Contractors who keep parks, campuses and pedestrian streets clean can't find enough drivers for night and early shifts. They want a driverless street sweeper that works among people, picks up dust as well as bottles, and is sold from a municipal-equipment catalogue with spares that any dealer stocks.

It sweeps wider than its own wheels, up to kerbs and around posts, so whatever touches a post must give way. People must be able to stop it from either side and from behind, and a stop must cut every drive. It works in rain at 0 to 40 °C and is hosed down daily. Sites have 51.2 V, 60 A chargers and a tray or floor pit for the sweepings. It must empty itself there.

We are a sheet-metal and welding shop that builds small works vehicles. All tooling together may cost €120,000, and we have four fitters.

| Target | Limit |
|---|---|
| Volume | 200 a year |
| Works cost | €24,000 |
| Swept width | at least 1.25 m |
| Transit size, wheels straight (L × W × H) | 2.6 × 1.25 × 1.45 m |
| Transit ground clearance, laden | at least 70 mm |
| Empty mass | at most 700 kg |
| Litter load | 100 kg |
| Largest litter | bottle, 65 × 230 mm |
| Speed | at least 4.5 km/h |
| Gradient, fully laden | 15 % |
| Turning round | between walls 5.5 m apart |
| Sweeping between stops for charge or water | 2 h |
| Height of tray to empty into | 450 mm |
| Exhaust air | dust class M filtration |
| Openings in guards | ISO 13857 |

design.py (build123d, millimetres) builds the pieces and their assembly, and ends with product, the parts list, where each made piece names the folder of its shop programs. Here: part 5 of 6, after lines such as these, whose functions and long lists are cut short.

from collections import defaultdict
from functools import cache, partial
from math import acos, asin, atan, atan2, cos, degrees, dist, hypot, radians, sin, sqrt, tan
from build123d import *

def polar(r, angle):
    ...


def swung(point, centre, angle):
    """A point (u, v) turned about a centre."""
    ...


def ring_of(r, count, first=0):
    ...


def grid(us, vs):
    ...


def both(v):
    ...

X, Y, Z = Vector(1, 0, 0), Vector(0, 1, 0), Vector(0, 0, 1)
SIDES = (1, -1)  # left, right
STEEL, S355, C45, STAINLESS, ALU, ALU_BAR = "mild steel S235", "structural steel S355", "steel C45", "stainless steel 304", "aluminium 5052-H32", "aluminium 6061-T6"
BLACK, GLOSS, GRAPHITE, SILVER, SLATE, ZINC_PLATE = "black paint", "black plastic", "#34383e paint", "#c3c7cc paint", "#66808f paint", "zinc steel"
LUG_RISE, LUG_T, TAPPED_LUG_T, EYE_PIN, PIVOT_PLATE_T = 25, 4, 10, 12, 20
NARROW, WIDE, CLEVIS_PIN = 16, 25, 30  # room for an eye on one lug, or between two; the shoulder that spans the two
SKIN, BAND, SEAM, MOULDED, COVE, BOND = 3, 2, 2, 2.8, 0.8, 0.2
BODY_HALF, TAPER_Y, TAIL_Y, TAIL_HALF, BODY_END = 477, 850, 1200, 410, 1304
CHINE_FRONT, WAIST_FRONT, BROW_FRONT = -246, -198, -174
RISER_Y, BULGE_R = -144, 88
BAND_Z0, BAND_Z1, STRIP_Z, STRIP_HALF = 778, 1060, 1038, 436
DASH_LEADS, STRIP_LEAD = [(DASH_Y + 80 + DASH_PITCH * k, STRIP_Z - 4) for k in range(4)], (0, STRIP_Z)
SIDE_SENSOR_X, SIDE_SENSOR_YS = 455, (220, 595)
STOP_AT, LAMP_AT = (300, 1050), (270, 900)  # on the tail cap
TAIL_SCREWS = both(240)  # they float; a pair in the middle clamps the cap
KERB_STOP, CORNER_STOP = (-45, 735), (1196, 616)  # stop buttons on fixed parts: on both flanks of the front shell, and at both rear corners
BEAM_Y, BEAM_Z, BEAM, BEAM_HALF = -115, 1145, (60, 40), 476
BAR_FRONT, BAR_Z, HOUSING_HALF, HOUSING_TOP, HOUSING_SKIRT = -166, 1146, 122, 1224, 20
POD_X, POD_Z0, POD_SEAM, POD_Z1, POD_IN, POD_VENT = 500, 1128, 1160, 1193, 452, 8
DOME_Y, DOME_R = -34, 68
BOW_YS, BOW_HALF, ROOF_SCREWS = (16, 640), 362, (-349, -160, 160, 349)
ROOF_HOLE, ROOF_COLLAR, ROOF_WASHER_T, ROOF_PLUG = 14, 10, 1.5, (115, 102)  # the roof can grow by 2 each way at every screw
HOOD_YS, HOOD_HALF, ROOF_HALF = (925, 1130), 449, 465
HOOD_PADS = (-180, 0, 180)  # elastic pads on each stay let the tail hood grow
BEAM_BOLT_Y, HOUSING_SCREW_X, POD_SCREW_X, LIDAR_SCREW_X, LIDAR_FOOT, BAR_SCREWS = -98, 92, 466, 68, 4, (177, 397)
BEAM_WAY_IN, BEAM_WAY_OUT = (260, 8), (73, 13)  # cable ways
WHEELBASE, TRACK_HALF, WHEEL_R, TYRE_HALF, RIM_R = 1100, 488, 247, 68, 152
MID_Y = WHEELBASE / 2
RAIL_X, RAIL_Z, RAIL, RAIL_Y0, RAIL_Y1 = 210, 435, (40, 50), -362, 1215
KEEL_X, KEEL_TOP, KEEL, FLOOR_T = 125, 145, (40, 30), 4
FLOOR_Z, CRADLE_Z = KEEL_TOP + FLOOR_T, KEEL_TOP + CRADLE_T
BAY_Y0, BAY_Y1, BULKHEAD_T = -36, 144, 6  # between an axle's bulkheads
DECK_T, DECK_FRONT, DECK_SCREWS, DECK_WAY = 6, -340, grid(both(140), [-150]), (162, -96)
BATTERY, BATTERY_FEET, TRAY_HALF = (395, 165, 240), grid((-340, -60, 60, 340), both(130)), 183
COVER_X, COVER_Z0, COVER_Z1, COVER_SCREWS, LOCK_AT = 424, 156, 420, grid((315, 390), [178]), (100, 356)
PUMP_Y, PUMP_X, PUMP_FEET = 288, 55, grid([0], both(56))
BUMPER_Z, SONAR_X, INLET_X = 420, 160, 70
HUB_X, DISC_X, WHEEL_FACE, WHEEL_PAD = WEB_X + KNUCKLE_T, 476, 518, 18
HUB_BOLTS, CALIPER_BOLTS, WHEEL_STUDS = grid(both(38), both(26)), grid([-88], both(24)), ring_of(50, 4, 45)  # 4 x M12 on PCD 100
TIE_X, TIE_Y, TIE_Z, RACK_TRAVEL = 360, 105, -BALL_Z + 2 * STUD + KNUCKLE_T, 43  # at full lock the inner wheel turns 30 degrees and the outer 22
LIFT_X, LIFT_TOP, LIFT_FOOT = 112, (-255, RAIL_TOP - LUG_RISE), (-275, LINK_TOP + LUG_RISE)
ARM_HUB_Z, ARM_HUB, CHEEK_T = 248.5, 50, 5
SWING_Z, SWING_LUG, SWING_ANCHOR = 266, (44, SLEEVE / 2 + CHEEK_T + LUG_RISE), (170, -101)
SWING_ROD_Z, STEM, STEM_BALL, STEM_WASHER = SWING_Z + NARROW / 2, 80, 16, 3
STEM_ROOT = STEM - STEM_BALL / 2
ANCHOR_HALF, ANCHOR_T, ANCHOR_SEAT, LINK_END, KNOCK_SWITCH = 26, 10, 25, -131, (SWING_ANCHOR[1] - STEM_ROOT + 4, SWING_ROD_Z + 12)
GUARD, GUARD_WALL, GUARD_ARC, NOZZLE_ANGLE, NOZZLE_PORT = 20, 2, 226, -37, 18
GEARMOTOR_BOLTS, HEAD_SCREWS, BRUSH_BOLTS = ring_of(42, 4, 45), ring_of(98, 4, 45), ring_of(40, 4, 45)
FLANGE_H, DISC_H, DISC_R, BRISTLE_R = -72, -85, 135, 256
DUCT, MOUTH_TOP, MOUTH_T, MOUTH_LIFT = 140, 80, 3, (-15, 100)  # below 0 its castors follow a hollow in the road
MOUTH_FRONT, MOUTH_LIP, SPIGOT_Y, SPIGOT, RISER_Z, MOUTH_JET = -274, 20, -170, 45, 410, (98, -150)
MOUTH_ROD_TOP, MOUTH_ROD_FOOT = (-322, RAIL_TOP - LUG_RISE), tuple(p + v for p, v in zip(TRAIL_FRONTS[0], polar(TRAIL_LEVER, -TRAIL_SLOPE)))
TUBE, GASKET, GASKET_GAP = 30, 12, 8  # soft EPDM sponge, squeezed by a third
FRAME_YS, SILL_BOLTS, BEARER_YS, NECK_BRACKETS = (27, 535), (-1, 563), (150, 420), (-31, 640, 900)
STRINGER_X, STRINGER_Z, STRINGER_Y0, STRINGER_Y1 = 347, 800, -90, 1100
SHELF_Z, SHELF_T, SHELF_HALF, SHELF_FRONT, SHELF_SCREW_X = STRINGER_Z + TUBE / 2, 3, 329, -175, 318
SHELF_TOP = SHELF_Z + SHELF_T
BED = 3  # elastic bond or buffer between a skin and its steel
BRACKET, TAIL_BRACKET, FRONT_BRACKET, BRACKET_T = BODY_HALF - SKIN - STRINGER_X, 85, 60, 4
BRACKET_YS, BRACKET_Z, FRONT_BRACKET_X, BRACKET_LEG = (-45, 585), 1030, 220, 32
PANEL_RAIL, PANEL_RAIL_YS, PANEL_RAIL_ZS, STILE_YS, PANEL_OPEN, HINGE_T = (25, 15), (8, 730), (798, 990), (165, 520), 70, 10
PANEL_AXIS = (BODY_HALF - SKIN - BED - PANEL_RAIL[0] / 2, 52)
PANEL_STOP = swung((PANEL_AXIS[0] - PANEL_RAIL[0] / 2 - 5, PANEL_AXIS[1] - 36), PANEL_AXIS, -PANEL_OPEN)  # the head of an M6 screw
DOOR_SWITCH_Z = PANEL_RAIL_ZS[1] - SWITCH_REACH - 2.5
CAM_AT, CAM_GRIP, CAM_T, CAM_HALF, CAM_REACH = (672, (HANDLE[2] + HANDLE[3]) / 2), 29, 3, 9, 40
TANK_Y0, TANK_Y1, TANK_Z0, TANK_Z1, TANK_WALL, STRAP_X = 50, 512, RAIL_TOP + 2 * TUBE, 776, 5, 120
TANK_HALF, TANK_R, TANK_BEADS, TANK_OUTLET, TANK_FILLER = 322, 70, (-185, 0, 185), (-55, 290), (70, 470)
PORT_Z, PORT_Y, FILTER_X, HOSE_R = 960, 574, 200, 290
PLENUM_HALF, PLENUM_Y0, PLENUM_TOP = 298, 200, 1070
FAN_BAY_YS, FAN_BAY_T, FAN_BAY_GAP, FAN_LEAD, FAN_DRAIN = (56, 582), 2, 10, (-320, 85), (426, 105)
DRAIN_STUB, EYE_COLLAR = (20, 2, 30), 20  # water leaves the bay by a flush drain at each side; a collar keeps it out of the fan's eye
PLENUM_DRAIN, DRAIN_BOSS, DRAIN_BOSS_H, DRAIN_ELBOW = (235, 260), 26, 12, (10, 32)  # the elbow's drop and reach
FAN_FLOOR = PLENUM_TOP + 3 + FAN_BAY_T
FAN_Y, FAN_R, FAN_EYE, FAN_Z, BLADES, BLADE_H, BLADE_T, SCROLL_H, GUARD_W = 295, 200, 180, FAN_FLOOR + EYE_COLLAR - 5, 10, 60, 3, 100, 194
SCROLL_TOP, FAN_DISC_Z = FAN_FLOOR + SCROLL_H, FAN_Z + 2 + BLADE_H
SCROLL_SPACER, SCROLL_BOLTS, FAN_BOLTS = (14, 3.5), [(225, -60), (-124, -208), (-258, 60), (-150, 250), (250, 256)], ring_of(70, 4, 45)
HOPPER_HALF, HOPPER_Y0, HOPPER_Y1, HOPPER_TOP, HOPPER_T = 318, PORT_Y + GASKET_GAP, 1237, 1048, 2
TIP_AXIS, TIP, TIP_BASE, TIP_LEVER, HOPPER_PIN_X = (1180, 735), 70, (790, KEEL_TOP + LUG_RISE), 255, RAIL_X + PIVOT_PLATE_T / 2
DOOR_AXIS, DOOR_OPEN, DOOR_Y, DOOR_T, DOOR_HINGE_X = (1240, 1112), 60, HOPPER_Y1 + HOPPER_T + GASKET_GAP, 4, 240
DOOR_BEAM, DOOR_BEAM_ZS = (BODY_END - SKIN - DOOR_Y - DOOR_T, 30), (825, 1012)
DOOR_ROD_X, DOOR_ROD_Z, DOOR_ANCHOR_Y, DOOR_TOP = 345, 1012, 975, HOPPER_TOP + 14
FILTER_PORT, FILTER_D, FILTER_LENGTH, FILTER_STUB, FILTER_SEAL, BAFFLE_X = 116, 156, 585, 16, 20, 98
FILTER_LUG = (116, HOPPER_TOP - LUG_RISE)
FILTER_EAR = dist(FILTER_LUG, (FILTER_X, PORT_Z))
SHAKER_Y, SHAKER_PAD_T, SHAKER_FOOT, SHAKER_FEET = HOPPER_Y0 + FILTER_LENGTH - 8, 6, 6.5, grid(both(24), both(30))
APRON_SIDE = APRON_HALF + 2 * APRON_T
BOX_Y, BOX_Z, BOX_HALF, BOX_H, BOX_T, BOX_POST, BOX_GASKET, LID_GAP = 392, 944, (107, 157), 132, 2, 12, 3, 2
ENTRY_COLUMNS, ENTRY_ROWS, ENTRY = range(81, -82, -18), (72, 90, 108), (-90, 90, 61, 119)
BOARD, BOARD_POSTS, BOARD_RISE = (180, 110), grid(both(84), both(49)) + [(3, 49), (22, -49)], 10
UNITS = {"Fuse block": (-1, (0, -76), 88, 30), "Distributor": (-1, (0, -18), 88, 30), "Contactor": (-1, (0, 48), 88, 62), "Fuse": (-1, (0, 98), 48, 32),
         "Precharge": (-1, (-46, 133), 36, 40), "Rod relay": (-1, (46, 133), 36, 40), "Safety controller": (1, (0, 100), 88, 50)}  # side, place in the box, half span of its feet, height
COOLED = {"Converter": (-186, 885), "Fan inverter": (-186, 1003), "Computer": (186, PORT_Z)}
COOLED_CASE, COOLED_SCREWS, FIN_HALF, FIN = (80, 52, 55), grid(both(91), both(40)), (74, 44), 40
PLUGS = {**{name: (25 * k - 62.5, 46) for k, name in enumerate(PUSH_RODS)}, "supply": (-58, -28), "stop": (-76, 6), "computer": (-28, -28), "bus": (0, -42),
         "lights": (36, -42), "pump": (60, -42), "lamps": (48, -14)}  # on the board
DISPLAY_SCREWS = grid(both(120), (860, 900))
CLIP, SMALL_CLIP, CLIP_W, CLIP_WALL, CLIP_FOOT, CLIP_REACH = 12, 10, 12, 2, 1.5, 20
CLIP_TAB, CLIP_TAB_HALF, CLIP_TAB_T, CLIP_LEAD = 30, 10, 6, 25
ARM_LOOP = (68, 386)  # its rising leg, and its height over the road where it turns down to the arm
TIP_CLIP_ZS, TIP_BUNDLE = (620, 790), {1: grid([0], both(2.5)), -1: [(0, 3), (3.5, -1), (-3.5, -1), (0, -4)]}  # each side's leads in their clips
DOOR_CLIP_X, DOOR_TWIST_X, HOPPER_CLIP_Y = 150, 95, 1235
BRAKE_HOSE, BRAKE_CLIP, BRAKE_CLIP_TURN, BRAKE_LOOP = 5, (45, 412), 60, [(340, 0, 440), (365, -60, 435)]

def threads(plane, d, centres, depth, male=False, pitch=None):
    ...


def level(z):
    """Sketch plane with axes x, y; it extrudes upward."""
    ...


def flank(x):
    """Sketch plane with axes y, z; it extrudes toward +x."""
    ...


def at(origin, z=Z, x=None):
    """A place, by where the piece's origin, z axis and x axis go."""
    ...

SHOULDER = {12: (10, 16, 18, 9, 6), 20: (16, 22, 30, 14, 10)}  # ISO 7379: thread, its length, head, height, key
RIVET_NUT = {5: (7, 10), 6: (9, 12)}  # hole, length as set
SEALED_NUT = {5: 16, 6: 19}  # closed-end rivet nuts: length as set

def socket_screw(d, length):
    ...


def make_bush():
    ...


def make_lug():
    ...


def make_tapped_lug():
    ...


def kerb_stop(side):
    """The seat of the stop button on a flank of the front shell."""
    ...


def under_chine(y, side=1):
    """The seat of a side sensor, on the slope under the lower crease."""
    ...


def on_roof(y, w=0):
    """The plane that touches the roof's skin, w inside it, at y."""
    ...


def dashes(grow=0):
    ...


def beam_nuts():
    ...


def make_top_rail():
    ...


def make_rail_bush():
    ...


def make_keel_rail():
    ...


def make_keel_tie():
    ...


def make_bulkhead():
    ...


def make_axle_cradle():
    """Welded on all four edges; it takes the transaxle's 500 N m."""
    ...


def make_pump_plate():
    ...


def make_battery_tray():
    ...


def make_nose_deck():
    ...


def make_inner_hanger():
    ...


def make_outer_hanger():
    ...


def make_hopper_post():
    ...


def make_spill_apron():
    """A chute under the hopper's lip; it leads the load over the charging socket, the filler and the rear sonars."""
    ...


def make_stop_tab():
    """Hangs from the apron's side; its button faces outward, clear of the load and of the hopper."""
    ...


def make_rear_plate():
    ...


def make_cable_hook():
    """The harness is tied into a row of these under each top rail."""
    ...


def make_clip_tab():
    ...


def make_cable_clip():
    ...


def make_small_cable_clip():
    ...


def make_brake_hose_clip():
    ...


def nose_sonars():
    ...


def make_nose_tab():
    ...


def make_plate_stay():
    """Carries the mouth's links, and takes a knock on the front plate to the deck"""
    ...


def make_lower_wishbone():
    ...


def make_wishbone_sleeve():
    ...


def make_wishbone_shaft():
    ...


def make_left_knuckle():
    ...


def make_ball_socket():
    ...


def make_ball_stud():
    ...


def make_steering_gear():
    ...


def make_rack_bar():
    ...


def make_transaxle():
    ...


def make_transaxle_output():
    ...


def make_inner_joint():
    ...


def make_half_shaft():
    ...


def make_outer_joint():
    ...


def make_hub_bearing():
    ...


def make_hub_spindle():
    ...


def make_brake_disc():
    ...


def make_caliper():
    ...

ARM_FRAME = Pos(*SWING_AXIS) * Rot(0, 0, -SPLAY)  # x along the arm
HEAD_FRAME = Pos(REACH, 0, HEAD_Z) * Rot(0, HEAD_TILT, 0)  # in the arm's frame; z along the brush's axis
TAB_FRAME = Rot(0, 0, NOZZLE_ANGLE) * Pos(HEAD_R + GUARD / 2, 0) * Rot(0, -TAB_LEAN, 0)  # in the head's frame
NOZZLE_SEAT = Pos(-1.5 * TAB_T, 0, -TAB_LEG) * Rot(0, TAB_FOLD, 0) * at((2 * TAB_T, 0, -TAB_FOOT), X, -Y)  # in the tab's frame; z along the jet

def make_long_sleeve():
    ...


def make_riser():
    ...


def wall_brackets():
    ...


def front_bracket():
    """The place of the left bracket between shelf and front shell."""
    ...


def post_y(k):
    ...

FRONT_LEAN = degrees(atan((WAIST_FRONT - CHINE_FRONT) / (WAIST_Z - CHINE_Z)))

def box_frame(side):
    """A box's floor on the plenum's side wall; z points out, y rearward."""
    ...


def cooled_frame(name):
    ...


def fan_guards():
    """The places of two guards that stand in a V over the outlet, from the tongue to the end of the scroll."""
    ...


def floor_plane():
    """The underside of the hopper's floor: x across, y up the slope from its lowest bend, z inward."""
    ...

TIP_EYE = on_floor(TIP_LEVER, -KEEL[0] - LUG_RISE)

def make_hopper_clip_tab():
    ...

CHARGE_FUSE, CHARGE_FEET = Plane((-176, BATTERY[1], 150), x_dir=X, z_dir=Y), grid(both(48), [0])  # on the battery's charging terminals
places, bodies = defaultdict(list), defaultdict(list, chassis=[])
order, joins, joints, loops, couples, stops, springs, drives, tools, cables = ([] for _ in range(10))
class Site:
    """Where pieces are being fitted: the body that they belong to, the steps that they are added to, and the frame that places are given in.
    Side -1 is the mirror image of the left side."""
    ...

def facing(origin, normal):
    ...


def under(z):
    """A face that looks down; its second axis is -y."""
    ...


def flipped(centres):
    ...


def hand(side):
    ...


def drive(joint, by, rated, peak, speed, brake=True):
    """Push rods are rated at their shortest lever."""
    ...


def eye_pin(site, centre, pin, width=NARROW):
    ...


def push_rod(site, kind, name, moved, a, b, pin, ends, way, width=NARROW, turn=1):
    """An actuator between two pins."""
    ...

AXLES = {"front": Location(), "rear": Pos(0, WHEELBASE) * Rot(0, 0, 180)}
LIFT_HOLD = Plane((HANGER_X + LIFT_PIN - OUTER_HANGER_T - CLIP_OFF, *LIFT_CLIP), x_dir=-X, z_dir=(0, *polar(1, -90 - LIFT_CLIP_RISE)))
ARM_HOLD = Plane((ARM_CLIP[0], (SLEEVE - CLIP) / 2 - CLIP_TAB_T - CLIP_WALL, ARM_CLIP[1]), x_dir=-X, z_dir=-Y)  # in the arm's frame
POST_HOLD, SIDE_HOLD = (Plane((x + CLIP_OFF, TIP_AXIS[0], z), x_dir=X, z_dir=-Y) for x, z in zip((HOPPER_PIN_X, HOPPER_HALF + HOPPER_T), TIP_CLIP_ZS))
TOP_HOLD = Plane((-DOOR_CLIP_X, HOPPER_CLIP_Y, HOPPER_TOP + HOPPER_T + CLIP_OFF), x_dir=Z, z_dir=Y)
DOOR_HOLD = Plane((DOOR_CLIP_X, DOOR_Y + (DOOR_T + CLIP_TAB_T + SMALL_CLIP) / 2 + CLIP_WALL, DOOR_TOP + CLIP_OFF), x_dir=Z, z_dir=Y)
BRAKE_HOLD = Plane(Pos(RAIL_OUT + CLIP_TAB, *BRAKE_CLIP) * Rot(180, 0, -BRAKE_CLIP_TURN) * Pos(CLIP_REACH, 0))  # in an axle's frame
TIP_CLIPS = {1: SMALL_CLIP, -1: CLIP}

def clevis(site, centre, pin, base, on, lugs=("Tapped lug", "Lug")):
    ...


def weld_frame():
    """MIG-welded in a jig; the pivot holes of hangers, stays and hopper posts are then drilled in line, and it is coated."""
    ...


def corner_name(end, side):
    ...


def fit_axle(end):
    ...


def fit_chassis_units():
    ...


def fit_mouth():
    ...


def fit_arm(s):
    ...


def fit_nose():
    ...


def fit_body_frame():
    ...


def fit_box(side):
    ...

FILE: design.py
def fit_shelf():
    site = Site()
    deck = site.bench()
    shelf = deck.put("Shelf", Pos(Z * SHELF_Z))
    for s in SIDES:
        deck(side=s).put("Drain boss", Pos(*PLENUM_DRAIN, SHELF_TOP), -Z, weld=shelf)
    wall = deck.put("Plenum wall", weld=shelf)
    plate = deck.put("Port plate", weld=[shelf, wall])
    pipe = deck.put("Inlet pipe", at((0, PORT_Y - 2, PORT_Z), -Y), -Y, 400, weld=[wall, plate])
    deck.put("Plenum lid", Pos(0, FAN_Y, PLENUM_TOP), weld=[wall, plate])
    for x in both(DISPLAY_SCREWS[0][0]):
        deck.put("Display tab", Pos(x, SHELF_FRONT + 5), weld=shelf)
    deck.put("Port gasket", Pos(0, PORT_Y, PORT_Z), Y, glue=plate)
    for s in SIDES:
        deck(side=s).put("Drain elbow", at((*PLENUM_DRAIN, SHELF_TOP - DRAIN_BOSS_H), -Z, X), -Z, 20)
    deck.put("Display", way=-Y)
    deck.screws("Screw M5x12", Plane((0, SHELF_FRONT + 8, 0), x_dir=X, z_dir=Y), flipped(DISPLAY_SCREWS))
    for name in COOLED:
        here = deck(frame=cooled_frame(name))
        here.rivet_nuts(5, Plane.XY, COOLED_SCREWS, wall, "Sealed")
        here.put(name)
        here.screws("Screw M5x16", level(4), COOLED_SCREWS, Z * 200)
    for k, y in enumerate(FRAME_YS, 1):
        site.rivet_nuts(6, level(SHELF_Z), grid(both(SHELF_SCREW_X), [y]), f"Cross tube-{k}")
    site.mount("shelf", deck, [(0, 0, 32), (0, -800, 0)])
    site.screws("Button screw M6x16", level(SHELF_TOP), grid(both(SHELF_SCREW_X), FRAME_YS))
    for s in SIDES:
        fit_box(s)
    hose = site.put("Suction hose", way="threaded", clamp=["Riser-1", pipe])  # bent and pushed over both pipes
    site.put("Hose clip", at((0, RISER_Y, 500), Z, Y), "opened", clamp=hose)
    site.put("Hose clip", at((0, RISER_Y + HOSE_R + 26, PORT_Z), Y, -Z), "opened", clamp=hose)
    fan = site(frame=Pos(0, FAN_Y)).bench()
    cover, floor = fan.put("Scroll top", Pos(Z * SCROLL_TOP)), Pos(Z * FAN_FLOOR)
    for spot in SCROLL_BOLTS:
        fan.put("Scroll spacer", floor * Pos(*spot), -Z, weld=cover)
    fan.put("Scroll wall", floor, -Z, 110, weld=cover)
    for spot in fan_guards():
        fan.put("Fan guard", floor * spot, -Z, 110, weld=cover)
    by = [fan.put("Fan motor", Pos(Z * (SCROLL_TOP + 3))), fan("impeller").put("Fan shaft", Pos(Z * (SCROLL_TOP + 3)), None)]
    fan.screws("Button screw M8x16", under(SCROLL_TOP), FAN_BOLTS)
    wheel = fan.bench("impeller")
    disc = wheel.put("Impeller disc", Pos(Z * FAN_DISC_Z))
    wheel.put("Impeller hub", Pos(Z * FAN_DISC_Z), -Z, weld=disc)
    blades = [wheel.put("Impeller blade", Rot(0, 0, 360 * k / BLADES) * Pos(96, 0, FAN_Z + 2) * Rot(0, 0, 42), -Z, weld=disc) for k in range(BLADES)]
    wheel.put("Impeller shroud", Pos(Z * FAN_Z), -Z, weld=blades)
    fan.mount("impeller", wheel, -Z, 90)  # balanced to G6.3 after welding
    fan("impeller").put("End washer", at(Z * (FAN_DISC_Z - 26), -Z), -Z)
    fan("impeller").screws("Screw M8x20", under(FAN_DISC_Z - 28.5))
    site.rivet_nuts(6, Plane((0, FAN_Y, PLENUM_TOP + 3)), SCROLL_BOLTS, "Plenum lid-1", "Sealed")
    bay = site.bench()
    trough = bay.put("Fan bay")
    bay.put("Eye collar", Pos(0, FAN_Y, FAN_FLOOR - FAN_BAY_T), weld=trough)
    for s in SIDES:
        bay(side=s).put("Drain stub", at((*FAN_DRAIN, FAN_FLOOR), -Z), -Z, weld=trough)
    bay.through("Cable gland", at((*FAN_LEAD, FAN_FLOOR - FAN_BAY_T), -Z), 22, FAN_BAY_T)
    site.mount("fan bay", bay, Z, 240)
    site.put("Bay seal", way="wound", glue=trough)
    site.mount("fan", fan, Z, 220)
    site.screws("Screw M6x120", Plane((0, FAN_Y, SCROLL_TOP + 3)), SCROLL_BOLTS)
    wheel.joint("fan", "hinge", "chassis", Z * (SCROLL_TOP + 15), -Z)
    drive("fan", by, 6, 9, 21000, False)


def fit_hopper():
    site = Site()
    hopper = site.bench("hopper")
    floor = hopper.put("Hopper floor")
    seat = Plane((FILTER_X, HOPPER_Y0 + HOPPER_T, PORT_Z), x_dir=(FILTER_LUG[0] - FILTER_X, 0, FILTER_LUG[1] - PORT_Z), z_dir=Y)
    for s in SIDES:
        hopper(side=s).put("Filter stub", seat.location, Y, weld=floor)
    sides = [hopper(side=s).put("Hopper side", Pos(HOPPER_HALF, 0), X, weld=floor) for s in SIDES]
    lid, shaker = hopper.bench(), Plane((0, SHAKER_Y, HOPPER_TOP + HOPPER_T))
    top = lid.put("Hopper top")
    lid.put("Shaker pad", shaker.location, weld=top)
    deflector = lid.put("Deflector", way=-Z, weld=top)
    for s in SIDES:
        lid(side=s).put("Baffle", Pos(BAFFLE_X, 0), X, weld=[top, deflector])
        lid(side=s).put("Tapped hopper lug", at((FILTER_LUG[0], seat.origin.Y + FILTER_LENGTH, FILTER_LUG[1]), Y, Z), -Z, weld=top)
    hopper.mount("hopper top", lid, Z, 200)
    joins.extend([top, other, "weld"] for other in (floor, *sides))
    x = HOPPER_PIN_X + 30
    bearers = [hopper(side=s).put("Hopper bearer", Pos(x - 3, 0), -Z, weld=floor) for s in SIDES]
    tubes = [hopper(side=s).put("Hopper sleeve", at((x, *TIP_AXIS), X), X, weld=bearer) for s, bearer in zip(SIDES, bearers)]
    beam = hopper.put("Hopper beam", floor_plane().location * Pos(0, TIP_LEVER, -KEEL[0] / 2), -Z, weld=[floor, *bearers])
    clevis(hopper, (0, *TIP_EYE), -X, floor_plane().z_dir, beam, ("Tapped hopper lug", "Hopper lug"))
    anchor = (HOPPER_HALF + HOPPER_T, DOOR_ANCHOR_Y, DOOR_ROD_Z)
    hopper.put("Anchor boss", at(anchor, X), X, weld=hopper.put("Anchor doubler", Pos(anchor), X, weld=sides[0]))
    for s, wall in zip(SIDES, sides):
        hopper(side=s).clip_tab("Hopper clip tab", SIDE_HOLD, TIP_CLIPS[s], wall)
    hopper.clip_tab("Hopper clip tab", TOP_HOLD, SMALL_CLIP, top)
    hopper.put("Hopper rim", way=Y, weld=[floor, top, *sides])
    stays = [hopper.put(name, weld=top) for name in ("Front hood stay", "Rear hood stay")]
    for s in SIDES:
        hopper(side=s).put("Door post", Pos(DOOR_HINGE_X, 0), weld=top)
    for s, tube in zip(SIDES, tubes):
        hopper(side=s).bushes(tube, (x, *TIP_AXIS), X, ARM_HUB)
        hopper(side=s).put("Filter", seat.location, Y, 680)
        hopper(side=s).put("Filter seal", seat.location, None)
        hopper(side=s).screws("Thumb screw", seat.offset(FILTER_LENGTH + 4), [(FILTER_EAR, 0)])
        hopper(side=s).clip(SIDE_HOLD, TIP_CLIPS[s])
    hopper.put("Shaker", shaker.offset(SHAKER_PAD_T).location, [(0, 0, 15), (0, 250, 0)])
    hopper.screws("Screw M5x12", shaker.offset(SHAKER_PAD_T + SHAKER_FOOT), SHAKER_FEET)
    door = site.bench("door")
    leaf = door.put("Door")
    ribs = [door.put("Door beam", Pos(0, DOOR_Y + DOOR_T + DOOR_BEAM[0] / 2, z), Y, weld=leaf) for z in DOOR_BEAM_ZS]
    for s in SIDES:
        door(side=s).put("Door hinge", Pos(DOOR_HINGE_X + 0.5, 0), weld=[leaf, ribs[1]])
    rod_eye = (DOOR_Y - LUG_RISE, DOOR_ROD_Z)
    door.put("Tapped hopper lug", at((DOOR_ROD_X, *rod_eye), X, Y), -Y, weld=leaf)
    door.clip_tab("Hopper clip tab", DOOR_HOLD, SMALL_CLIP, leaf)
    door.put("Door gasket", Pos(0, (GASKET - GASKET_GAP) / 2), -Y, glue=leaf)  # at its free thickness, midway between door and rim
    hopper.mount("door", door, Y)
    for s in SIDES:
        hopper(side=s).screws("Shoulder screw 12x16", facing((DOOR_HINGE_X, *DOOR_AXIS), X))
    hopper.clip(TOP_HOLD, SMALL_CLIP)
    hopper("door").clip(DOOR_HOLD, SMALL_CLIP)
    rod_x = DOOR_ROD_X + NARROW / 2
    by = push_rod(hopper, "Door", "door", "door", (rod_x, DOOR_ANCHOR_Y, DOOR_ROD_Z), (rod_x, *rod_eye), X, [(rod_x, *swung(rod_eye, DOOR_AXIS, a)) for a in (0, DOOR_OPEN)], X, turn=-1)
    eye_pin(hopper("door"), (rod_x, *rod_eye), X)
    drive("hopper door", by, 100, 100, 10)
    by = push_rod(site, "Tip", "tip", "hopper", (0, *TIP_BASE), (0, *TIP_EYE), -X, [(0, *swung(TIP_EYE, TIP_AXIS, -a)) for a in (0, TIP)], [(0, 0, 650)], WIDE, -1)
    site.mount("hopper", hopper, [(0, 16, 10), (0, 0, 165), (0, 800, 0)])
    for s in SIDES:
        site(side=s).put("Shim ring", at((HOPPER_PIN_X + 60, *TIP_AXIS), -X), X, 20)
        site(side=s).screws("Shoulder screw 20x60", facing((HOPPER_PIN_X, *TIP_AXIS), X))
    eye_pin(site("hopper"), (0, *TIP_EYE), -X, WIDE)
    drive("hopper tip", by, 840, 840, 4)
    hopper.joint("hopper tip", "hinge", "chassis", (0, *TIP_AXIS), -X, [0, TIP], after={"hopper door": DOOR_OPEN})
    door.joint("hopper door", "hinge", "hopper", (0, *DOOR_AXIS), X, [0, DOOR_OPEN])
    tools.append({"on": floor, "at": (0, 900, 830), "payload_kg": 100})
    rear = Plane((0, BODY_END, 0), x_dir=-X, z_dir=Y)
    for z, rib in zip(DOOR_BEAM_ZS, ribs):
        site("door").rivet_nuts(6, rear.offset(-SKIN), grid((0, *TAIL_SCREWS), [z]), rib)
    tail = site.bench("door")
    tail.put("Tail cap")
    for name, (x, z) in (("Stop button", STOP_AT), ("Rear lamp", LAMP_AT)):
        for s in SIDES:
            tail.through(name, at((s * x, BODY_END, z), Y, X), 22, SKIN)
    site.mount("tail", tail, Y, 120)
    site("door").screws("Cover washer", rear, grid([0], DOOR_BEAM_ZS))
    site("door").screws("Black screw M6x16", rear.offset(1.6), grid([0], DOOR_BEAM_ZS))
    site("door").floating(rear, grid(TAIL_SCREWS, DOOR_BEAM_ZS))
    return stays


def fit_hood(stays):
    on_top, seat, feet = Site("hopper"), on_roof(HOOD_YS[0]), grid(both(LIDAR_SCREW_X), [0])
    tops = [on_roof(y).offset(-SKIN - BED) for y in HOOD_YS]
    on_top.rivet_nuts(5, tops[0], feet, stays[0])
    for foot in feet:
        on_top.put("Hood spacer", tops[0].location * Pos(*foot), seat.z_dir, 20, glue=stays[0])
    pads = [on_top.put("Bond pad", top.location * Pos(X * x) * Rot(0, -90, 0), top.z_dir, 20, glue=stay) for top, stay in zip(tops, stays) for x in HOOD_PADS]
    on_top.put("Tail hood", travel=200, glue=pads)
    on_top.put("Lidar", seat.offset(BOND / 2).location, seat.z_dir)
    on_top.put("Roof housing", seat.offset(BOND).location, seat.z_dir)
    on_top.screws("Button screw M5x25", seat.offset(BOND / 2 + LIDAR_FOOT + MOULDED), feet, seat.z_dir * 50)


def fit_panel(s, buffer):
    """The door's frame is hung first; the skin is bonded to it once its seams are set."""
    name, site = hand(s).lower(), Site(side=s)
    door, lock, (x, y), rail_h = site(name + " panel"), site(name + " lock"), PANEL_AXIS, PANEL_RAIL[1]
    ladder = door.bench()
    rails = [ladder.put("Panel rail", Pos(x, 0, PANEL_RAIL_ZS[0] + rail_h / 2))]
    stiles = [ladder.put("Panel stile", Pos(x, v), weld=rails) for v in STILE_YS]
    rails += [ladder.put("Panel rail", Pos(x, 0, PANEL_RAIL_ZS[1] + rail_h / 2), weld=stiles)]
    pegs = [site.screws("Screw M6x12", level(z), [PANEL_STOP])[0] for z in PANEL_RAIL_ZS]
    site.mount(name + " panel frame", ladder, X)
    for z in PANEL_RAIL_ZS:
        site.screws("Shoulder screw 12x16", level(z), [PANEL_AXIS])
    beads = [door.put("Bond strip", Pos(x + PANEL_RAIL[0] / 2, sum(PANEL_RAIL_YS) / 2, z + rail_h / 2), X, glue=rail) for z, rail in zip(PANEL_RAIL_ZS, rails)]
    side = door.bench()
    panel = side.put(hand(s) + " panel")
    side.put("Side window", Pos(BODY_HALF + BOND, 0), X, glue=panel)
    for (v, _, _), *_ in dashes():
        side.put("Side light", Pos(BODY_HALF + BOND, v, STRIP_Z), X, glue=panel)
    side.through("Side sensor", under_chine(SIDE_SENSOR_YS[1]).offset(BOND).location, 20, SKIN + BOND)
    handle = side.put("Handle", Pos(BODY_HALF + BOND, 0), X, snap=panel)
    cam = side(lock.body).put("Lock cam", Pos(BODY_HALF + BOND, 0), None)
    site.mount(door.body, side, [(0, 0, 22), (160, 0, 0)])
    joins.extend([panel, bead, "glue"] for bead in beads)
    door.joint(door.body, "hinge", "chassis", (x, y, sum(PANEL_RAIL_ZS) / 2), Z * -s, [0, PANEL_OPEN], after={lock.body: 90}, holds_by="hand")
    lock.joint(lock.body, "hinge", door.body, (BODY_HALF - 20, *CAM_AT), X * -s, [0, 90], holds_by=[handle, cam])
    ends = (door, 0, panel, buffer), (door, PANEL_OPEN, rails[0], pegs[0]), (lock, 0, cam, f"Door striker-{SIDES.index(s) + 1}"), (lock, 90, cam, handle)
    stops.extend({"joint": part.body, "at": angle, "between": pair} for part, angle, *pair in ends)


def fit_skin():
    """The front shell is bonded to four brackets, whose screws are reached through the service doors; the other brackets carry the doors' buffers."""
    site, pads = Site(), defaultdict(list)
    for number, s in enumerate(SIDES, 1):
        here, stringer, (first, middle, last) = site(side=s), hand(s) + " stringer-1", wall_brackets()
        high = at((STRINGER_X, post_y(1) + TUBE / 2, BRACKET_Z), Y, X)
        for kind, spot, seat, reach, lean, soft in (("Front", front_bracket(), "Shelf-1", FRONT_BRACKET, FRONT_LEAN, "Bond"), ("Skin", first, stringer, BRACKET, 0, "Bond"),
                                                    ("Skin", middle, stringer, BRACKET, 0, "Buffer"), ("Skin", high, f"Rear post-{number}", BRACKET, 0, "Buffer"),
                                                    ("Tail", last, stringer, TAIL_BRACKET, 0, "Buffer")):
            here.rivet_nuts(6, Plane(spot), [(0, 0)], seat)
            angle = here.put(kind + " bracket", spot, Plane(spot).z_dir, 40)
            here.screws("Button screw M6x16", Plane(spot).offset(BRACKET_T), then=Plane(spot).z_dir * 120 + X * 200)
            leg = spot * Pos(reach - BED, 0, 2 * BRACKET_T) * Rot(0, -lean, 0) * Pos(Z * BRACKET_LEG / 2)
            pads[soft, s].append(here.put(soft + " pad", leg, Plane(leg).x_dir, 20, glue=angle))
    stays = fit_hopper()
    front = site.bench()
    shell = front.put("Front shell")
    front.put("Front band", way=-Y, travel=250, glue=shell)
    front.put("Light strip", way=-Y, glue=shell)
    front.put("Bar plinth", glue=shell)
    for s in SIDES:
        front.through("Stop button", kerb_stop(s).offset(BOND).location, 22, SKIN + 2 * BOND)
    site.mount("front", front, -Y, 260)
    for s in SIDES:
        joins.extend([shell, bond, "glue"] for bond in pads["Bond", s])
        fit_panel(s, pads["Buffer", s][0])
    fit_hood(stays)
    bar, top = site.bench(), BEAM_Z + BEAM[1]
    beam = bar.put("Sensor beam", Pos(0, BEAM_Y, BEAM_Z + BEAM[1] / 2))
    bar.rivet_nuts(5, Plane((0, BEAM_Y, top)), beam_nuts(), beam)
    bar.rivet_nuts(5, under(BEAM_Z), grid(both(POD_SCREW_X), [-BEAM_Y]), beam)
    for way, z in ((BEAM_WAY_IN, BEAM_Z + 4), (BEAM_WAY_OUT, top)):
        bar.put("Beam grommet", Pos(0, BEAM_Y, z) * Pos(*way), Z if z == top else -Z, snap=beam)
    bar.put("Lidar", Pos(0, BEAM_Y - 10, top))
    bar.screws("Screw M5x16", level(top + LIDAR_FOOT), grid(both(LIDAR_SCREW_X), [BEAM_Y - 10]))
    housing = site.bench()
    hood = housing.put("Centre housing")
    for x in both(HOUSING_SCREW_X):
        housing.put("Insert", at((x, BEAM_Y, top), -Z), -Z, press=hood)  # knurled and melted in
    housing.through("Antenna", Pos(0, DOME_Y, HOUSING_TOP), 16, MOULDED)
    bar.mount("centre housing", housing, Z, 90)
    bar.screws("Screw M5x12", under(top - 4), grid(both(HOUSING_SCREW_X), [-BEAM_Y]))
    for s in SIDES:
        pod = bar(side=s, frame=Pos(0, BEAM_Y)).bench()
        base = pod.put("Pod base")
        pod.put("Dome camera", Pos(POD_X, 0, POD_Z0), -Z)
        pod.put("Panel nut M36", Pos(POD_X, 0, POD_Z0 + MOULDED))
        pod.put("Pod vent", Pos(POD_X, 0, POD_Z1), snap=pod.put("Pod cap", glue=base))
        bar(side=s).mount(hand(s).lower() + " pod", pod, X, 40)
        bar(side=s).screws("Screw M5x16", under(BEAM_Z - MOULDED), [(POD_SCREW_X, -BEAM_Y)])
    for k, y in enumerate(BOW_YS, 1):
        site.rivet_nuts(6, on_roof(y).offset(-SKIN), grid(ROOF_SCREWS, [0]), f"Roof bow-{k}")
        site.rivet_nuts(6, level(BEAM_Z), [(SIDES[k - 1] * STRINGER_X, BEAM_BOLT_Y)], f"Beam arm-{k}")
    roof, seat = site.put("Roof", travel=200), on_roof(ROOF_PLUG[1]).offset(BOND)
    for x in both(ROOF_PLUG[0]):
        site.put("Roof plug", seat.location * Pos(x, 0), seat.z_dir, 20, snap=roof)
    for y in BOW_YS:
        site.floating(on_roof(y), grid(ROOF_SCREWS, [0]), "Roof washer", BOND)
    site.mount("sensor bar", bar, Z, 200)
    site.screws("Button screw M6x16", level(BEAM_Z + 4), grid(both(STRINGER_X), [BEAM_BOLT_Y]))
    for s in SIDES:
        site(side=s).put("Bar cover")
        site(side=s).screws("Black screw M5x16", level(top + SKIN + BOND), grid(BAR_SCREWS, [BEAM_Y]))


def fit_wheels():
    rolling = []
    for end, base in AXLES.items():
        for s in SIDES:
            wheel = Site(corner_name(end, s) + " wheel", base=base, side=s, frame=Pos(Z * WHEEL_R))
            rim = wheel.put("Rim", way=X, travel=160)
            rolling.append([wheel.body, wheel.put("Tyre", way=None)])
            wheel.put("Trim ring", way=None)
            wheel.screws("Wheel nut", flank(WHEEL_FACE + WHEEL_PAD), WHEEL_STUDS)
            wheel.put("Hub cap", way=X, snap=rim)
    for s in SIDES:
        brush = Site(hand(s).lower() + " brush", side=s, frame=ARM_FRAME * HEAD_FRAME)
        tools.append({"on": brush.put("Brush", way=-Z), "at": brush.point(Z * DISC_H), "payload_kg": 0})
        brush.screws("Screw M8x25", under(DISC_H), BRUSH_BOLTS)
    return rolling


# ---------------------------------------------------------------- harness and tubes

POWER, SIGNAL, WATER = "orange rubber", "black rubber", "blue plastic"


def run(d, finish, *legs):
    """A cable through corners, each rounded; a leg is a site and its corners."""
    corners = [(site.body, site.point(p)) for site, *points in legs for p in points]
    spans = [b - a for (_, a), (_, b) in zip(corners, corners[1:])]
    ways = [v.normalized() for v in spans]
    wants = [0, *(4.5 * d * max(tan(radians(a.get_angle(b)) / 2), 0.3) for a, b in zip(ways, ways[1:])), 0]
    fits = [min(1, 0.96 * v.length / (a + b or 1)) for v, a, b in zip(spans, wants, wants[1:])]
    through = [[*corners[0], ways[0]]]
    for k, (body, p) in enumerate(corners[1:-1], 1):
        lead = wants[k] * min(fits[k - 1], fits[k])
        through += [[body, p - ways[k - 1] * lead, ways[k - 1]], [body, p + ways[k] * lead, ways[k]]]
    cables.append({"d": d, "finish": finish, "through": through + [[*corners[-1], ways[-1]]]})


def terminal(unit, u, v, z):
    """From a point on top of a unit, or from a plug of the board, to z above the box's floor."""
    side, (x, y), _, height = UNITS.get(unit) or (1, PLUGS[unit], 0, BOARD_RISE + 1.6 - BOX_T)
    return [(box_frame(side) * Pos(x + u, y + v, h)).position for h in (BOX_T + height, z)]


def jumper(d, finish, a, b):
    run(d, finish, (Site(), *terminal(*a, BOX_H - 10), *terminal(*b, BOX_H - 10)[::-1]))


def out_of(unit, column, row, spot=None):
    """From a unit in a box through the grommet plate, whose columns count upward and whose rows count outward."""
    side, _, span, _ = UNITS.get(unit, (1, 0, 0, 0))
    u, z = side * ENTRY_COLUMNS[column], ENTRY_ROWS[row]
    spot = spot or (u * span / 110, (row - 1) * span / 8)
    return [*terminal(unit, *spot, z), *((box_frame(side) * Pos(u, v - BOX_HALF[1], z)).position for v in (30, -50 - 11 * column))]


def socket(unit, u, v, reach=40):
    """From a plug on the outer side of a cooled unit."""
    x, z = COOLED[unit]
    return [Vector(x + (COOLED_CASE[0] + h) * x / abs(x), PLENUM_Y0 - 30 + u, z + v) for h in (0, reach)]


def down(points):
    """On down past the stringer, and forward under it."""
    x, y, _ = points[-1]
    z = min(875 - y, 778)
    return [*points, (x, y, z), (x, -14, z)]


def from_box(*way):
    return down(out_of(*way))


def across(start, end, y):
    """Over the shelf from one side to the other."""
    s = 1 if start[-1].X > 0 else -1
    return [*start, *((x, y, SHELF_TOP + 8) for x in both(s * 300)), *end[::-1]]


def lane(x, z, y):
    """Down behind the nose deck, and back to y beside a top rail."""
    return [(x, -14, 560), (x, -14, z), (x, y, z)]


def under_deck(s, u, v, z=425):
    x, y = s * (DECK_WAY[0] + u), DECK_WAY[1] + v
    return [(x, -20, 620), (x, y, 540), (x, y, z)]


def clipped(centre, way):
    """Straight through a clip."""
    return [centre + way * CLIP_LEAD * k for k in (-1, 0, 1)]


def onto_hopper(s, k, points):
    """The legs of a lead back along a top rail, round the hopper's post, and in a slack S from clip to clip through the tipping axis."""
    x, (u, v) = 168 + 6 * k, TIP_BUNDLE[s][k]
    low, high = (hold.origin + (u, v, -u / 2) for hold in (POST_HOLD, SIDE_HOLD))
    return ((Site(), *points, *lane(s * x, 442, 1185)),
            (Site(side=s), (x, 1185, 490), (x, 1222, 535 + 7 * k), (low.X, 1228 - 7 * k, 545), *clipped(low, Z), (high.X, high.Y, TIP_AXIS[1] - CLIP_LEAD - u / 2)),
            (Site("hopper", side=s), *clipped(high, Z), (336, TIP_AXIS[0] - 8 * k, 880 - 8 * k)))


def onto_door(points, v):
    """The legs of a lead over the hopper's top to the door; from clip to clip it lies along the door's axis, where it only twists."""
    on_axis = lambda x: Vector(x, *DOOR_AXIS) + Y * v
    return (Site("hopper"), *points, *clipped(TOP_HOLD.origin + Y * v, X), on_axis(-DOOR_TWIST_X)), (Site("door"), on_axis(DOOR_TWIST_X), *clipped(DOOR_HOLD.origin + Y * v, X))


def onto_panel(s, points, z0, z1):
    """The legs of a lead as far as a service door; it crosses beside the hinge pins, where it only twists."""
    x, y = PANEL_AXIS[0] - 8, PANEL_AXIS[1] + 14
    return (Site(), *points), (Site(side=s), (x - 50, y + 8, z0), (x, y, z0)), (Site(hand(s).lower() + " panel", side=s), (x, y, z1))


def lay_power():
    site = Site()
    for way, x, finish in ((("Fuse", 2, 2, (-22, 0)), -176, "red rubber"), (("Distributor", 3, 2), -161, SIGNAL)):
        run(12, finish, (site, *from_box(*way), *lane(x, 420, 310), (x, 310, 300), (x, MID_Y - BATTERY[1], 300)))
    for d, a, b in ((12, ("Fuse", 30, 0), ("Contactor", -42, 0)), (12, ("Contactor", 42, 0), ("Distributor", -6, -6)), (6, ("Fuse", 16, 0), ("Distributor", -70, 20)),
                    (4, ("Contactor", -38, 16), ("Precharge", -14, 0)), (4, ("Precharge", 14, 0), ("Contactor", 38, 16)), (7, ("Fuse block", 70, 8), ("Rod relay", 20, -8))):
        jumper(d, POWER, a, b)
    for d, way, unit, v in ((12, ("Distributor", 0, 0), "Converter", -18), (12, ("Fuse block", 1, 0, (-55, 8)), "Converter", 4), (5, ("Distributor", 5, 0), "Fan inverter", -26),
                            (7, ("Distributor", 6, 0), "Fan inverter", -4), (7, ("Distributor", 7, 0), "Fan inverter", 18)):  # the thin one is the fan's CAN lead
        run(d, POWER if d > 5 else SIGNAL, (site, *out_of(*way)[:-1], *socket(unit, 0, v, 104)[::-1]))
    x, z = COOLED["Fan inverter"]
    run(16, POWER, (site, (x, PLENUM_Y0 - COOLED_CASE[2], z - 20), (x, FAN_LEAD[1], z - 20), (*FAN_LEAD, z - 20), (*FAN_LEAD, SCROLL_TOP),
                    (FAN_LEAD[0], FAN_Y, SCROLL_TOP + 35), (-95, FAN_Y, SCROLL_TOP + 35)))
    for d, column, end, y in ((7, 2, out_of("supply", 7, 0), 132), (6, 3, socket("Computer", -12, -40, 60), 124), (5, 4, out_of("Safety controller", 0, 1), 116)):
        run(d, POWER, (site, *across(out_of("Fuse block", column, 0), end, y)))
    run(7, POWER, (site, *across(out_of("Rod relay", 7, 1, (4, -8)), out_of("stop", 6, 0), 108)))
    run(8, POWER, (site, *from_box("Rod relay", 6, 2), *lane(-161, 435, 780), (-60, 780, 420), (54, 835, 420), (54, 842, 345)))  # tipping actuator
    run(8, POWER, (site, *from_box("Fuse block", 4, 1), *lane(-152, 452, PUMP_Y - 20), (PUMP_X, PUMP_Y - 20, 420), (PUMP_X, PUMP_Y - 20, FLOOR_Z + 170)))  # brake unit
    face = BAY_Y1 + BULKHEAD_T + 52
    for far, base in enumerate(AXLES.values()):
        here, s, z = Site(base=base), SIDES[far], 433 + 18 * far
        y = lambda v: WHEELBASE - v if far else v
        for k in (0, 1):
            run(8, POWER, (site, *from_box("Distributor", 4 * far + k, 2), *lane(9 * k - 181, z, y(face + 55)), (9 * k - 155, y(face + 55), 340), *((14 * k - 100, y(face + v), 280) for v in (55, 0))))
        for d, x in ((8, 40), (8, 52), (8, 64), (6, 76)):  # three phases; encoder and brake
            run(d, POWER if d > 6 else SIGNAL, (here, (x, face - 22, 324), (x, face - 22, 432), (x, 79, 432)))
        run(8, POWER, (site, *from_box("Distributor", far, 1), *lane(s * 161, z, y(TIE_Y + 15 * far)), (s * 148, y(TIE_Y), 370), (s * 148, y(TIE_Y), 262), (s * 110, y(TIE_Y), 262)))
    x, y, z = CHARGE_FUSE.origin + (0, MID_Y + 30, FLOOR_Z)
    for d, u in ((8, -5), (8, 5), (4, 13)):  # charging cores and interlock
        run(d, POWER if d > 4 else SIGNAL, (site, (u - INLET_X, RAIL_Y1 - 31, BUMPER_Z), (u - INLET_X, 1145 - u, BUMPER_Z), (x + u, 1145 - u, BUMPER_Z), (x + u, 800, BUMPER_Z), (x + u, 800, z), (x + u, y, z)))

def lay_signals():
    site, hopper, door, safety = Site(), Site("hopper"), Site("door"), "Safety controller"
    jumper(5, SIGNAL, ("bus", 0, 0), (safety, 0, -22))
    run(7, SIGNAL, (site, *across(out_of(safety, 1, 1), out_of("Contactor", 5, 1, (32, -16)), 100)))  # coils and mirror contacts
    jumper(5, SIGNAL, ("Contactor", 22, -10), ("Precharge", 0, 8))
    jumper(5, SIGNAL, ("Contactor", 44, -18), ("Rod relay", -14, 0))
    run(5, SIGNAL, (site, *across(out_of(safety, 2, 1), out_of("Distributor", 6, 1), 92)))  # CAN
    for way, v in (((safety, 4, 1), -5), (("computer", 5, 0), 17)):
        run(6, SIGNAL, (site, *out_of(*way)[:-1], *socket("Computer", 14, v, 104 + 18 * way[2])[::-1]))
    face = BAY_Y1 + BULKHEAD_T + 52  # the chassis bus runs from unit to unit
    run(5, SIGNAL, (site, *from_box(safety, 3, 1), *lane(180, 420, face + 30), (100, face + 30, 300), (100, face, 300)))
    run(5, SIGNAL, (site, (PUMP_X, face, 260), (PUMP_X, PUMP_Y - 35, 260)))
    run(5, SIGNAL, (site, (PUMP_X, PUMP_Y + 35, 260), (PUMP_X, MID_Y - BATTERY[1], 260)))
    run(5, SIGNAL, (site, (100, MID_Y + BATTERY[1], 260), (100, WHEELBASE - face, 260)))
    run(6, SIGNAL, (site, *from_box(safety, 5, 1), *lane(161, 446, 780), (66, 835, 420), (66, 842, 345)))  # tipping actuator: CAN and end switches
    for k, way in enumerate((("door", 0, 0), (safety, 6, 1))):  # door rod: motor and feedback; end switches
        run(5, SIGNAL, *onto_hopper(1, k, from_box(*way)), (hopper, *[(DOOR_ROD_X + NARROW / 2, DOOR_ANCHOR_Y + 40 - 10 * k, z) for z in (900, DOOR_ROD_Z - 17)]))
    run(5, SIGNAL, (site, *from_box("pump", 0, 2), *lane(172, 452, PUMP_Y), (-PUMP_X, PUMP_Y, 400), (-PUMP_X, PUMP_Y, FLOOR_Z + 140)))
    run(5, SIGNAL, (site, *from_box("mouth", 1, 0), *under_deck(1, -12, -3, 448), (150, -232, 448), (40, -232, 448)), (Site("mouth case"), *((x, MOUTH_ROD_TOP[0] - 7, 400) for x in (40, 10))))
    run(3, SIGNAL, (site, *out_of("lights", 3, 2), (300, 60, STRIP_Z), (0, -160, STRIP_Z), (0, WAIST_FRONT - 4, STRIP_Z)))
    for s, lead in zip(SIDES, (out_of("lights", 1, 2), across(out_of("lights", 2, 2), [], 84))):
        panel = Site(hand(s).lower() + " panel", side=s)
        run(3, SIGNAL, *onto_panel(s, lead, 900, 965), (panel, (440, 90, 980), (440, *DASH_LEADS[0]), (BODY_HALF, *DASH_LEADS[0])))
        for a, b in zip(DASH_LEADS, DASH_LEADS[1:]):
            run(3, SIGNAL, (panel, (BODY_HALF, *a), (455, *a), (455, *b), (BODY_HALF, *b)))
    inside = BODY_END - 16
    run(6, SIGNAL, *onto_hopper(-1, 0, from_box(safety, 7, 1)), *onto_door([(-336, 1180, 1080), (-225, 1180, 1066)], 2),
        (door, (220, inside, STOP_AT[1] + 14), (STOP_AT[0] - 11, inside, STOP_AT[1])))
    run(4, SIGNAL, *onto_hopper(-1, 2, from_box("lamps", 2, 0)), *onto_door([(-336, 1164, 1088), (-220, 1172, 1066)], -3),
        (door, (225, inside, 1085), (350, inside, 1085), (350, inside, LAMP_AT[1]), (LAMP_AT[0] + 11, inside, LAMP_AT[1])))
    for d, (x, z) in ((5, STOP_AT), (4, LAMP_AT)):
        run(d, SIGNAL, (door, (11 - x, inside, z), (x - 11, inside, z)))
    left, right = (kerb_stop(s).offset(-22).origin for s in SIDES)
    run(5, SIGNAL, (site, *across(out_of(safety, 3, 0), [], 66), (-385, 66, SHELF_TOP + 8), (-385, 100, 760), (-385, *KERB_STOP), right))
    run(5, SIGNAL, (site, right, (-385, *KERB_STOP), (-300, 8, 793), (300, 8, 793), (385, *KERB_STOP), left))  # on to the left flank, along the front cross tube
    for s, way in zip(SIDES, ((safety, 8, 1), (safety, 9, 1))):  # stop buttons at the rear corners
        run(5, SIGNAL, (site, *from_box(*way), *lane(s * 152, 440, 1190)), (site(side=s), (152, 1190, 500), (152, 1210, 590), (260, 1210, CORNER_STOP[1]), (APRON_SIDE - 19, *CORNER_STOP)))
    for s, lead in zip(SIDES, (out_of(safety, 8, 0), across(out_of(safety, 9, 0), [], 60))):  # switches of the service doors
        run(4, SIGNAL, (site, *lead), (site(side=s), (345, 60, 1064), (345, 600, 1064), (420, 600, DOOR_SWITCH_Z - 10), (PANEL_AXIS[0] - 4, post_y(1) - 4, DOOR_SWITCH_Z - 10)))
    run(4, SIGNAL, *onto_hopper(-1, 3, from_box(safety, 4, 0)), (hopper, (-336, 1156, 1074), (-56, SHAKER_Y, 1080)))  # shaker
    y, z, lid = MID_Y + LOCK_AT[0], LOCK_AT[1], FLOOR_Z + BATTERY[2]
    for s in SIDES:  # key switches, with slack to set the cover aside
        run(4, SIGNAL, (site(side=s), (COVER_X - 12, y - 10, z), (COVER_X - 12, MID_Y - 110, z), (COVER_X - 14, MID_Y - 110, lid + 22), (340, MID_Y - 110, lid + 22), (340, MID_Y - 110, lid)))


def lay_sensors():
    site, hopper, (x, z) = Site(), Site("hopper"), COOLED["Computer"]
    plugs = (socket("Computer", u, v, 113) for u, v in grid((0, -14), range(-25, 41, 13)))
    for k, plane in enumerate(nose_sonars()):
        run(3, SIGNAL, (site, *down(next(plugs)), *under_deck(-1, -12, 4 * k - 4, 450), (-150, -165, 450), (-122, -378, 456), *(plane.origin - plane.z_dir * h for h in (30, 18))))
    front, rear = ([plane.origin - plane.z_dir * h for h in (45, 12)] for plane in map(under_chine, SIDE_SENSOR_YS))
    for s in SIDES:
        here, panel = site(side=s), Site(hand(s).lower() + " panel", side=s)
        to_side = lambda y: next(plugs) if s > 0 else across(next(plugs), [], y)
        run(3, SIGNAL, (site, *down(next(plugs)), *lane(s * 186, 426, 1150), (s * SONAR_X, 1175, BUMPER_Z), (s * SONAR_X, RAIL_Y1 - 15, BUMPER_Z)))
        run(3, SIGNAL, (site, *to_side(78)), (here, (379, 90, SHELF_TOP + 8), (379, 90, 660), *front))
        run(3, SIGNAL, *onto_panel(s, to_side(72), 885, 835), (panel, (440, 90, 825), (440, 130, 780), (440, 520, 780), *rear))
    ahead = lambda u, v: [(x + u, PLENUM_Y0 - COOLED_CASE[2] - h, z + v) for h in (0, 60)]
    run(6, SIGNAL, (site, *ahead(-40, 5), (100, -150, 965), (100, -186, 965)))  # display
    middle, y = BEAM_Z + BEAM[1] / 2, BEAM_Y + 8
    ends = [[(POD_X - 40, y, middle), (POD_X - 18, BEAM_Y, middle - 5)], [(40 - POD_X, y, middle), (18 - POD_X, BEAM_Y, middle - 5)],
            [(75, y + 3, middle), (75, y + 3, 1206), (58, y, 1206)], [(72, y + 7, middle), (72, y + 7, 1204), (30, DOME_Y, 1215), (8, DOME_Y, 1215)]]
    for k, (end, (u, v)) in enumerate(zip(ends, ring_of(3, 4, 45))):
        run(4, SIGNAL, (site, *ahead(15 * k, 30), (260 + u, y + v, 1060), (260 + u, y + v, middle), *end))
    run(4, SIGNAL, *onto_hopper(-1, 1, down(next(plugs))), (hopper, (-336, 1172, 1070), (-260, 860, 1070), (84, 860, 1070)),
        (hopper(frame=on_roof(HOOD_YS[0]).location), (84, -36, 18), (58, -20, 18)))


def from_pump(port, s, u, v, z=425):
    """A water tube from the pump, over the axle and down through the nose deck."""
    x, (way_x, way_y) = 20 * port - PUMP_X, (s * (DECK_WAY[0] + u), DECK_WAY[1] + v)
    return [(x, PUMP_Y - 42, 190), (x, 222, 190), (x, 222, 474), (way_x - 20 * s, 180, 474), (way_x, -20, 474), (way_x, -40, 520), (way_x, way_y, 520), (way_x, way_y, z)]


def arm_loop(here, link, arm, lie):
    """The legs of a service loop for both lift and swing: it arches from the clip over the lift axis to the clip at the arm's hub, and nothing holds it between them."""
    (leg, height), way, aside = ARM_LOOP, -LIFT_HOLD.y_dir, lie * CLIP / 4
    top, foot = LIFT_HOLD.origin + X * aside, ARM_HOLD.origin + polar(aside, 45)
    crown = (ARM_FRAME * Pos(foot.X, foot.Y, height)).position
    return (here, top - way * CLIP_LEAD, top), (link, top + way * leg, crown), (arm, foot, (foot.X, foot.Y, ARM_HUB_Z + aside))


def lay_arms_and_tubes():
    site = Site()
    for k, s in enumerate(SIDES):
        name = hand(s).lower()
        here, link = site(side=s), Site(name + " lift link", side=s)
        arm = Site(name + " arm", side=s, frame=ARM_FRAME)
        head = arm(frame=ARM_FRAME * HEAD_FRAME)
        to_head = lambda v: [*arm_loop(here, link, arm, v / abs(v)), (arm, (150, v, 250)), (head, (-180, v, -19))]
        run(6, SIGNAL, (site, *from_box("Distributor", 2 + k, 1), *under_deck(s, 5, -10)), *to_head(4), (head, (-112, 4, -19), (-104, 4, 42), (-31, 4, 42)))
        run(6, WATER, (site, *from_pump(s, s, -2, 10, 365)), *to_head(-4),
            (head, (-110, -4, -19), (-82, -8, -36), (-60, -52, -36), (0, -100, -20), (50, -138, -22),
             *[(TAB_FRAME * NOZZLE_SEAT * Pos(u, 0, -NOZZLE_PORT)).position for u in (45, 0)]))
        x = LIFT_X + NARROW / 2
        run(5, SIGNAL, (site, *from_box(name + " lift", 7 - 2 * k, 2), *under_deck(s, -4, 0, 400)), (here, (x + 25, -150, 400)),
            (here(name + " lift case"), (x, -180, 400), (x, LIFT_TOP[0] + 48, 400)))
        run(5, SIGNAL, (site, *from_box(name + " swing", 6 - 2 * k, 2), *under_deck(s, 11, 4, 360)),
            (here(name + " swing case"), *[(SWING_ANCHOR[0], SWING_ANCHOR[1] - STEM_ROOT + v, SWING_ROD_Z + 40) for v in (38, 0)]))
        x, (y, z) = SWING_ANCHOR[0] - ANCHOR_HALF - CHEEK_T - 10, KNOCK_SWITCH
        run(4, SIGNAL, (site, *from_box("Safety controller", 8 + k, 2), *under_deck(s, -4, -11, 385)), (link, (x, y + 15, z + 60), (x, y, z + 6)))
        for end, base in AXLES.items():  # brake hoses; the slack loop rises and falls with the wishbone, but nothing holds it there
            side = s if end == "front" else -s
            axle = Site(base=base, side=side)
            upper, knuckle = (axle(f"{corner_name(end, side)} {part}") for part in ("upper wishbone", "knuckle"))
            start = (PUMP_X + 14 * s, PUMP_Y + (-4 if end == "front" else 16))
            run(BRAKE_HOSE, SIGNAL, (site, (*start, FLOOR_Z + 170), (*start, 400)),
                (axle, (160, 200, 416), (160, 120, 416), (190, 105, 398), (225, 88, 398), *clipped(BRAKE_HOLD.origin, BRAKE_HOLD.y_dir)), (upper, *BRAKE_LOOP),
                (knuckle, (395, -62, 350), (460, -90, 325), (460, -90, WHEEL_R + 36)))
    port = MOUTH_TOP - MOUTH_T + NOZZLE_PORT
    run(6, WATER, (site, *from_pump(0, 1, -9, 6), (130, -80, 330), (130, -80, 270)), (Site("mouth"), (130, -80, port + 25), (MOUTH_JET[0], MOUTH_JET[1] + 40, port), (*MOUTH_JET, port)))
    (x, y), z = PLENUM_DRAIN, SHELF_TOP - DRAIN_BOSS_H - DRAIN_ELBOW[0]
    for s in SIDES:  # drains of the fan bay and of the plenum
        run(24, WATER, (site(side=s), (*FAN_DRAIN, FAN_FLOOR - DRAIN_STUB[2]), (*FAN_DRAIN, 612), (252, FAN_DRAIN[1], 490), (252, FAN_DRAIN[1], 430)))
        run(16, WATER, (site(side=s), (x + DRAIN_ELBOW[1], y, z), (300, y, z), (346, y, z - 46), (346, y, 550), (252, y, 480), (252, y, 430)))
    run(12, WATER, (site, (*TANK_OUTLET, TANK_Z0 - 18), (*TANK_OUTLET, 440), (-145, PUMP_Y, 360), (-145, PUMP_Y, 190), (-PUMP_X - 40, PUMP_Y, 190)))
    run(12, WATER, (site, (*TANK_FILLER, TANK_Z0 - 18), (*TANK_FILLER, 435), (120, 700, 456), (130, 1110, 456), (120, 1140, 432), (INLET_X, 1150, BUMPER_Z), (INLET_X, RAIL_Y1 - 21, BUMPER_Z)))


STANDARDS = {"Screw": "ISO4762", "Button screw": "ISO7380", "Black screw": "ISO7380", "Nut": "ISO7040"}


def fastener(name):
    """Screws come with a locking patch (DIN 267-28), and panel nuts get a drop of thread lock."""
    kind, _, size = name.rpartition(" ")
    if kind in STANDARDS:
        return {"bought": f"{STANDARDS[kind]} {size}", "finish": {"Button screw": "stainless steel", "Black screw": "blackened steel"}.get(kind, ZINC_PLATE)}
    if kind == "Panel nut":
        return {"bought": f"panel nut {size} x 1", "material": "brass C360", "finish": "chrome", "threads": threads(Plane.XY, int(size[1:]), [(0, 0)], 4, pitch=1)}
    if kind == "Rivet nut":
        d = int(size[1:])
        return {"bought": f"blind rivet nut {size}, knurled, flush head", "material": STAINLESS, "finish": "stainless steel", "threads": threads(level(-RIVET_NUT[d][1]), d, [(0, 0)], d + 1)}
    if kind == "Sealed nut":
        d = int(size[1:])
        return {"bought": f"closed-end blind rivet nut {size}, knurled, with seal under its flush head", "material": STAINLESS, "finish": "stainless steel", "threads": threads(level(-4), d, [(0, 0)], 5 - SEALED_NUT[d])}
    thread, tail = SHOULDER[int(size.partition("x")[0])][:2]
    return {"bought": f"shoulder screw ISO 7379 {size}", "material": "alloy steel 42CrMo4", "finish": ZINC_PLATE, "threads": threads(Plane.XY, thread, [(0, 0)], -tail, True)}


if __name__ == "__main__":
    weld_frame()
    for end in AXLES:
        fit_axle(end)
    fit_chassis_units()
    for side in SIDES:
        fit_arm(side)
    fit_mouth()
    fit_nose()
    fit_body_frame()
    fit_shelf()
    fit_skin()
    wheels = fit_wheels()
    lay_power()
    lay_signals()
    lay_sensors()
    lay_arms_and_tubes()
    assembly = Compound(children=[
        *[place * make_keel_rail() for place in places["Keel rail"]],  # Keel rail
        *[place * make_keel_tie() for place in places["Keel tie"]],  # Keel tie
        *[place * make_tapped_lug() for place in places["Tapped lug"]],  # Tapped lug
        *[place * make_lug() for place in places["Lug"]],  # Lug
        *[place * make_battery_tray() for place in places["Battery tray"]],  # Battery tray
        *[place * make_pump_plate() for place in places["Pump plate"]],  # Pump plate
        *[place * make_axle_cradle() for place in places["Axle cradle"]],  # Axle cradle
        *[place * make_bulkhead() for place in places["Bulkhead"]],  # Bulkhead
        *[place * make_top_rail() for place in places["Top rail"]],  # Top rail
        *[place * make_rear_plate() for place in places["Rear plate"]],  # Rear plate
        *[place * make_nose_deck() for place in places["Nose deck"]],  # Nose deck
        *[place * make_riser() for place in places["Riser"]],  # Riser
        *[place * make_inner_hanger() for place in places["Inner hanger"]],  # Inner hanger
        *[place * make_long_sleeve() for place in places["Long sleeve"]],  # Long sleeve
        *[place * make_outer_hanger() for place in places["Outer hanger"]],  # Outer hanger
        *[place * make_rail_bush() for place in places["Rail bush"]],  # Rail bush
        *[place * make_hopper_post() for place in places["Hopper post"]],  # Hopper post
        *[place * make_spill_apron() for place in places["Spill apron"]],  # Spill apron
        *[place * make_stop_tab() for place in places["Stop tab"]],  # Stop tab
        *[place * make_plate_stay() for place in places["Plate stay"]],  # Plate stay
        *[place * make_cable_hook() for place in places["Cable hook"]],  # Cable hook
        *[place * make_clip_tab() for place in places["Clip tab"]],  # Clip tab
        *[place * make_hopper_clip_tab() for place in places["Hopper clip tab"]],  # Hopper clip tab
        *[place * make_cable_clip() for place in places["Cable clip"]],  # Cable clip
        *[place * make_small_cable_clip() for place in places["Small cable clip"]],  # Small cable clip
        *[place * make_brake_hose_clip() for place in places["Brake hose clip"]],  # Brake hose clip
        *[place * make_nose_tab() for place in places["Nose tab"]],  # Nose tab
        *[place * make_bush() for place in places["Bush"]],  # Bush
        *[place * make_transaxle() for place in places["Transaxle"]],  # Transaxle
        *[place * make_transaxle_output() for place in places["Transaxle output"]],  # Transaxle output
        *[place * make_steering_gear() for place in places["Steering gear"]],  # Steering gear
        *[place * make_rack_bar() for place in places["Rack bar"]],  # Rack bar
        *[place * make_inner_joint() for place in places["Inner joint"]],  # Inner joint
        *[place * make_half_shaft() for place in places["Half shaft"]],  # Half shaft
        *[place * make_outer_joint() for place in places["Outer joint"]],  # Outer joint
        *[place * make_left_knuckle() for place in places["Left knuckle"]],  # Left knuckle
        *[place * make_hub_bearing() for place in places["Hub bearing"]],  # Hub bearing
        *[place * make_hub_spindle() for place in places["Hub spindle"]],  # Hub spindle
        *[place * socket_screw(10, 20) for place in places["Screw M10x20"]],  # Screw M10x20
        *[place * make_brake_disc() for place in places["Brake disc"]],  # Brake disc
        *[place * make_caliper() for place in places["Caliper"]],  # Caliper
        *[place * socket_screw(8, 20) for place in places["Screw M8x20"]],  # Screw M8x20
        *[place * make_lower_wishbone() for place in places["Lower wishbone"]],  # Lower wishbone
        *[place * make_wishbone_sleeve() for place in places["Wishbone sleeve"]],  # Wishbone sleeve
        *[place * make_wishbone_shaft() for place in places["Wishbone shaft"]],  # Wishbone shaft
        *[place * make_ball_socket() for place in places["Ball socket"]],  # Ball socket
        *[place * make_ball_stud() for place in places["Ball stud"]],  # Ball stud
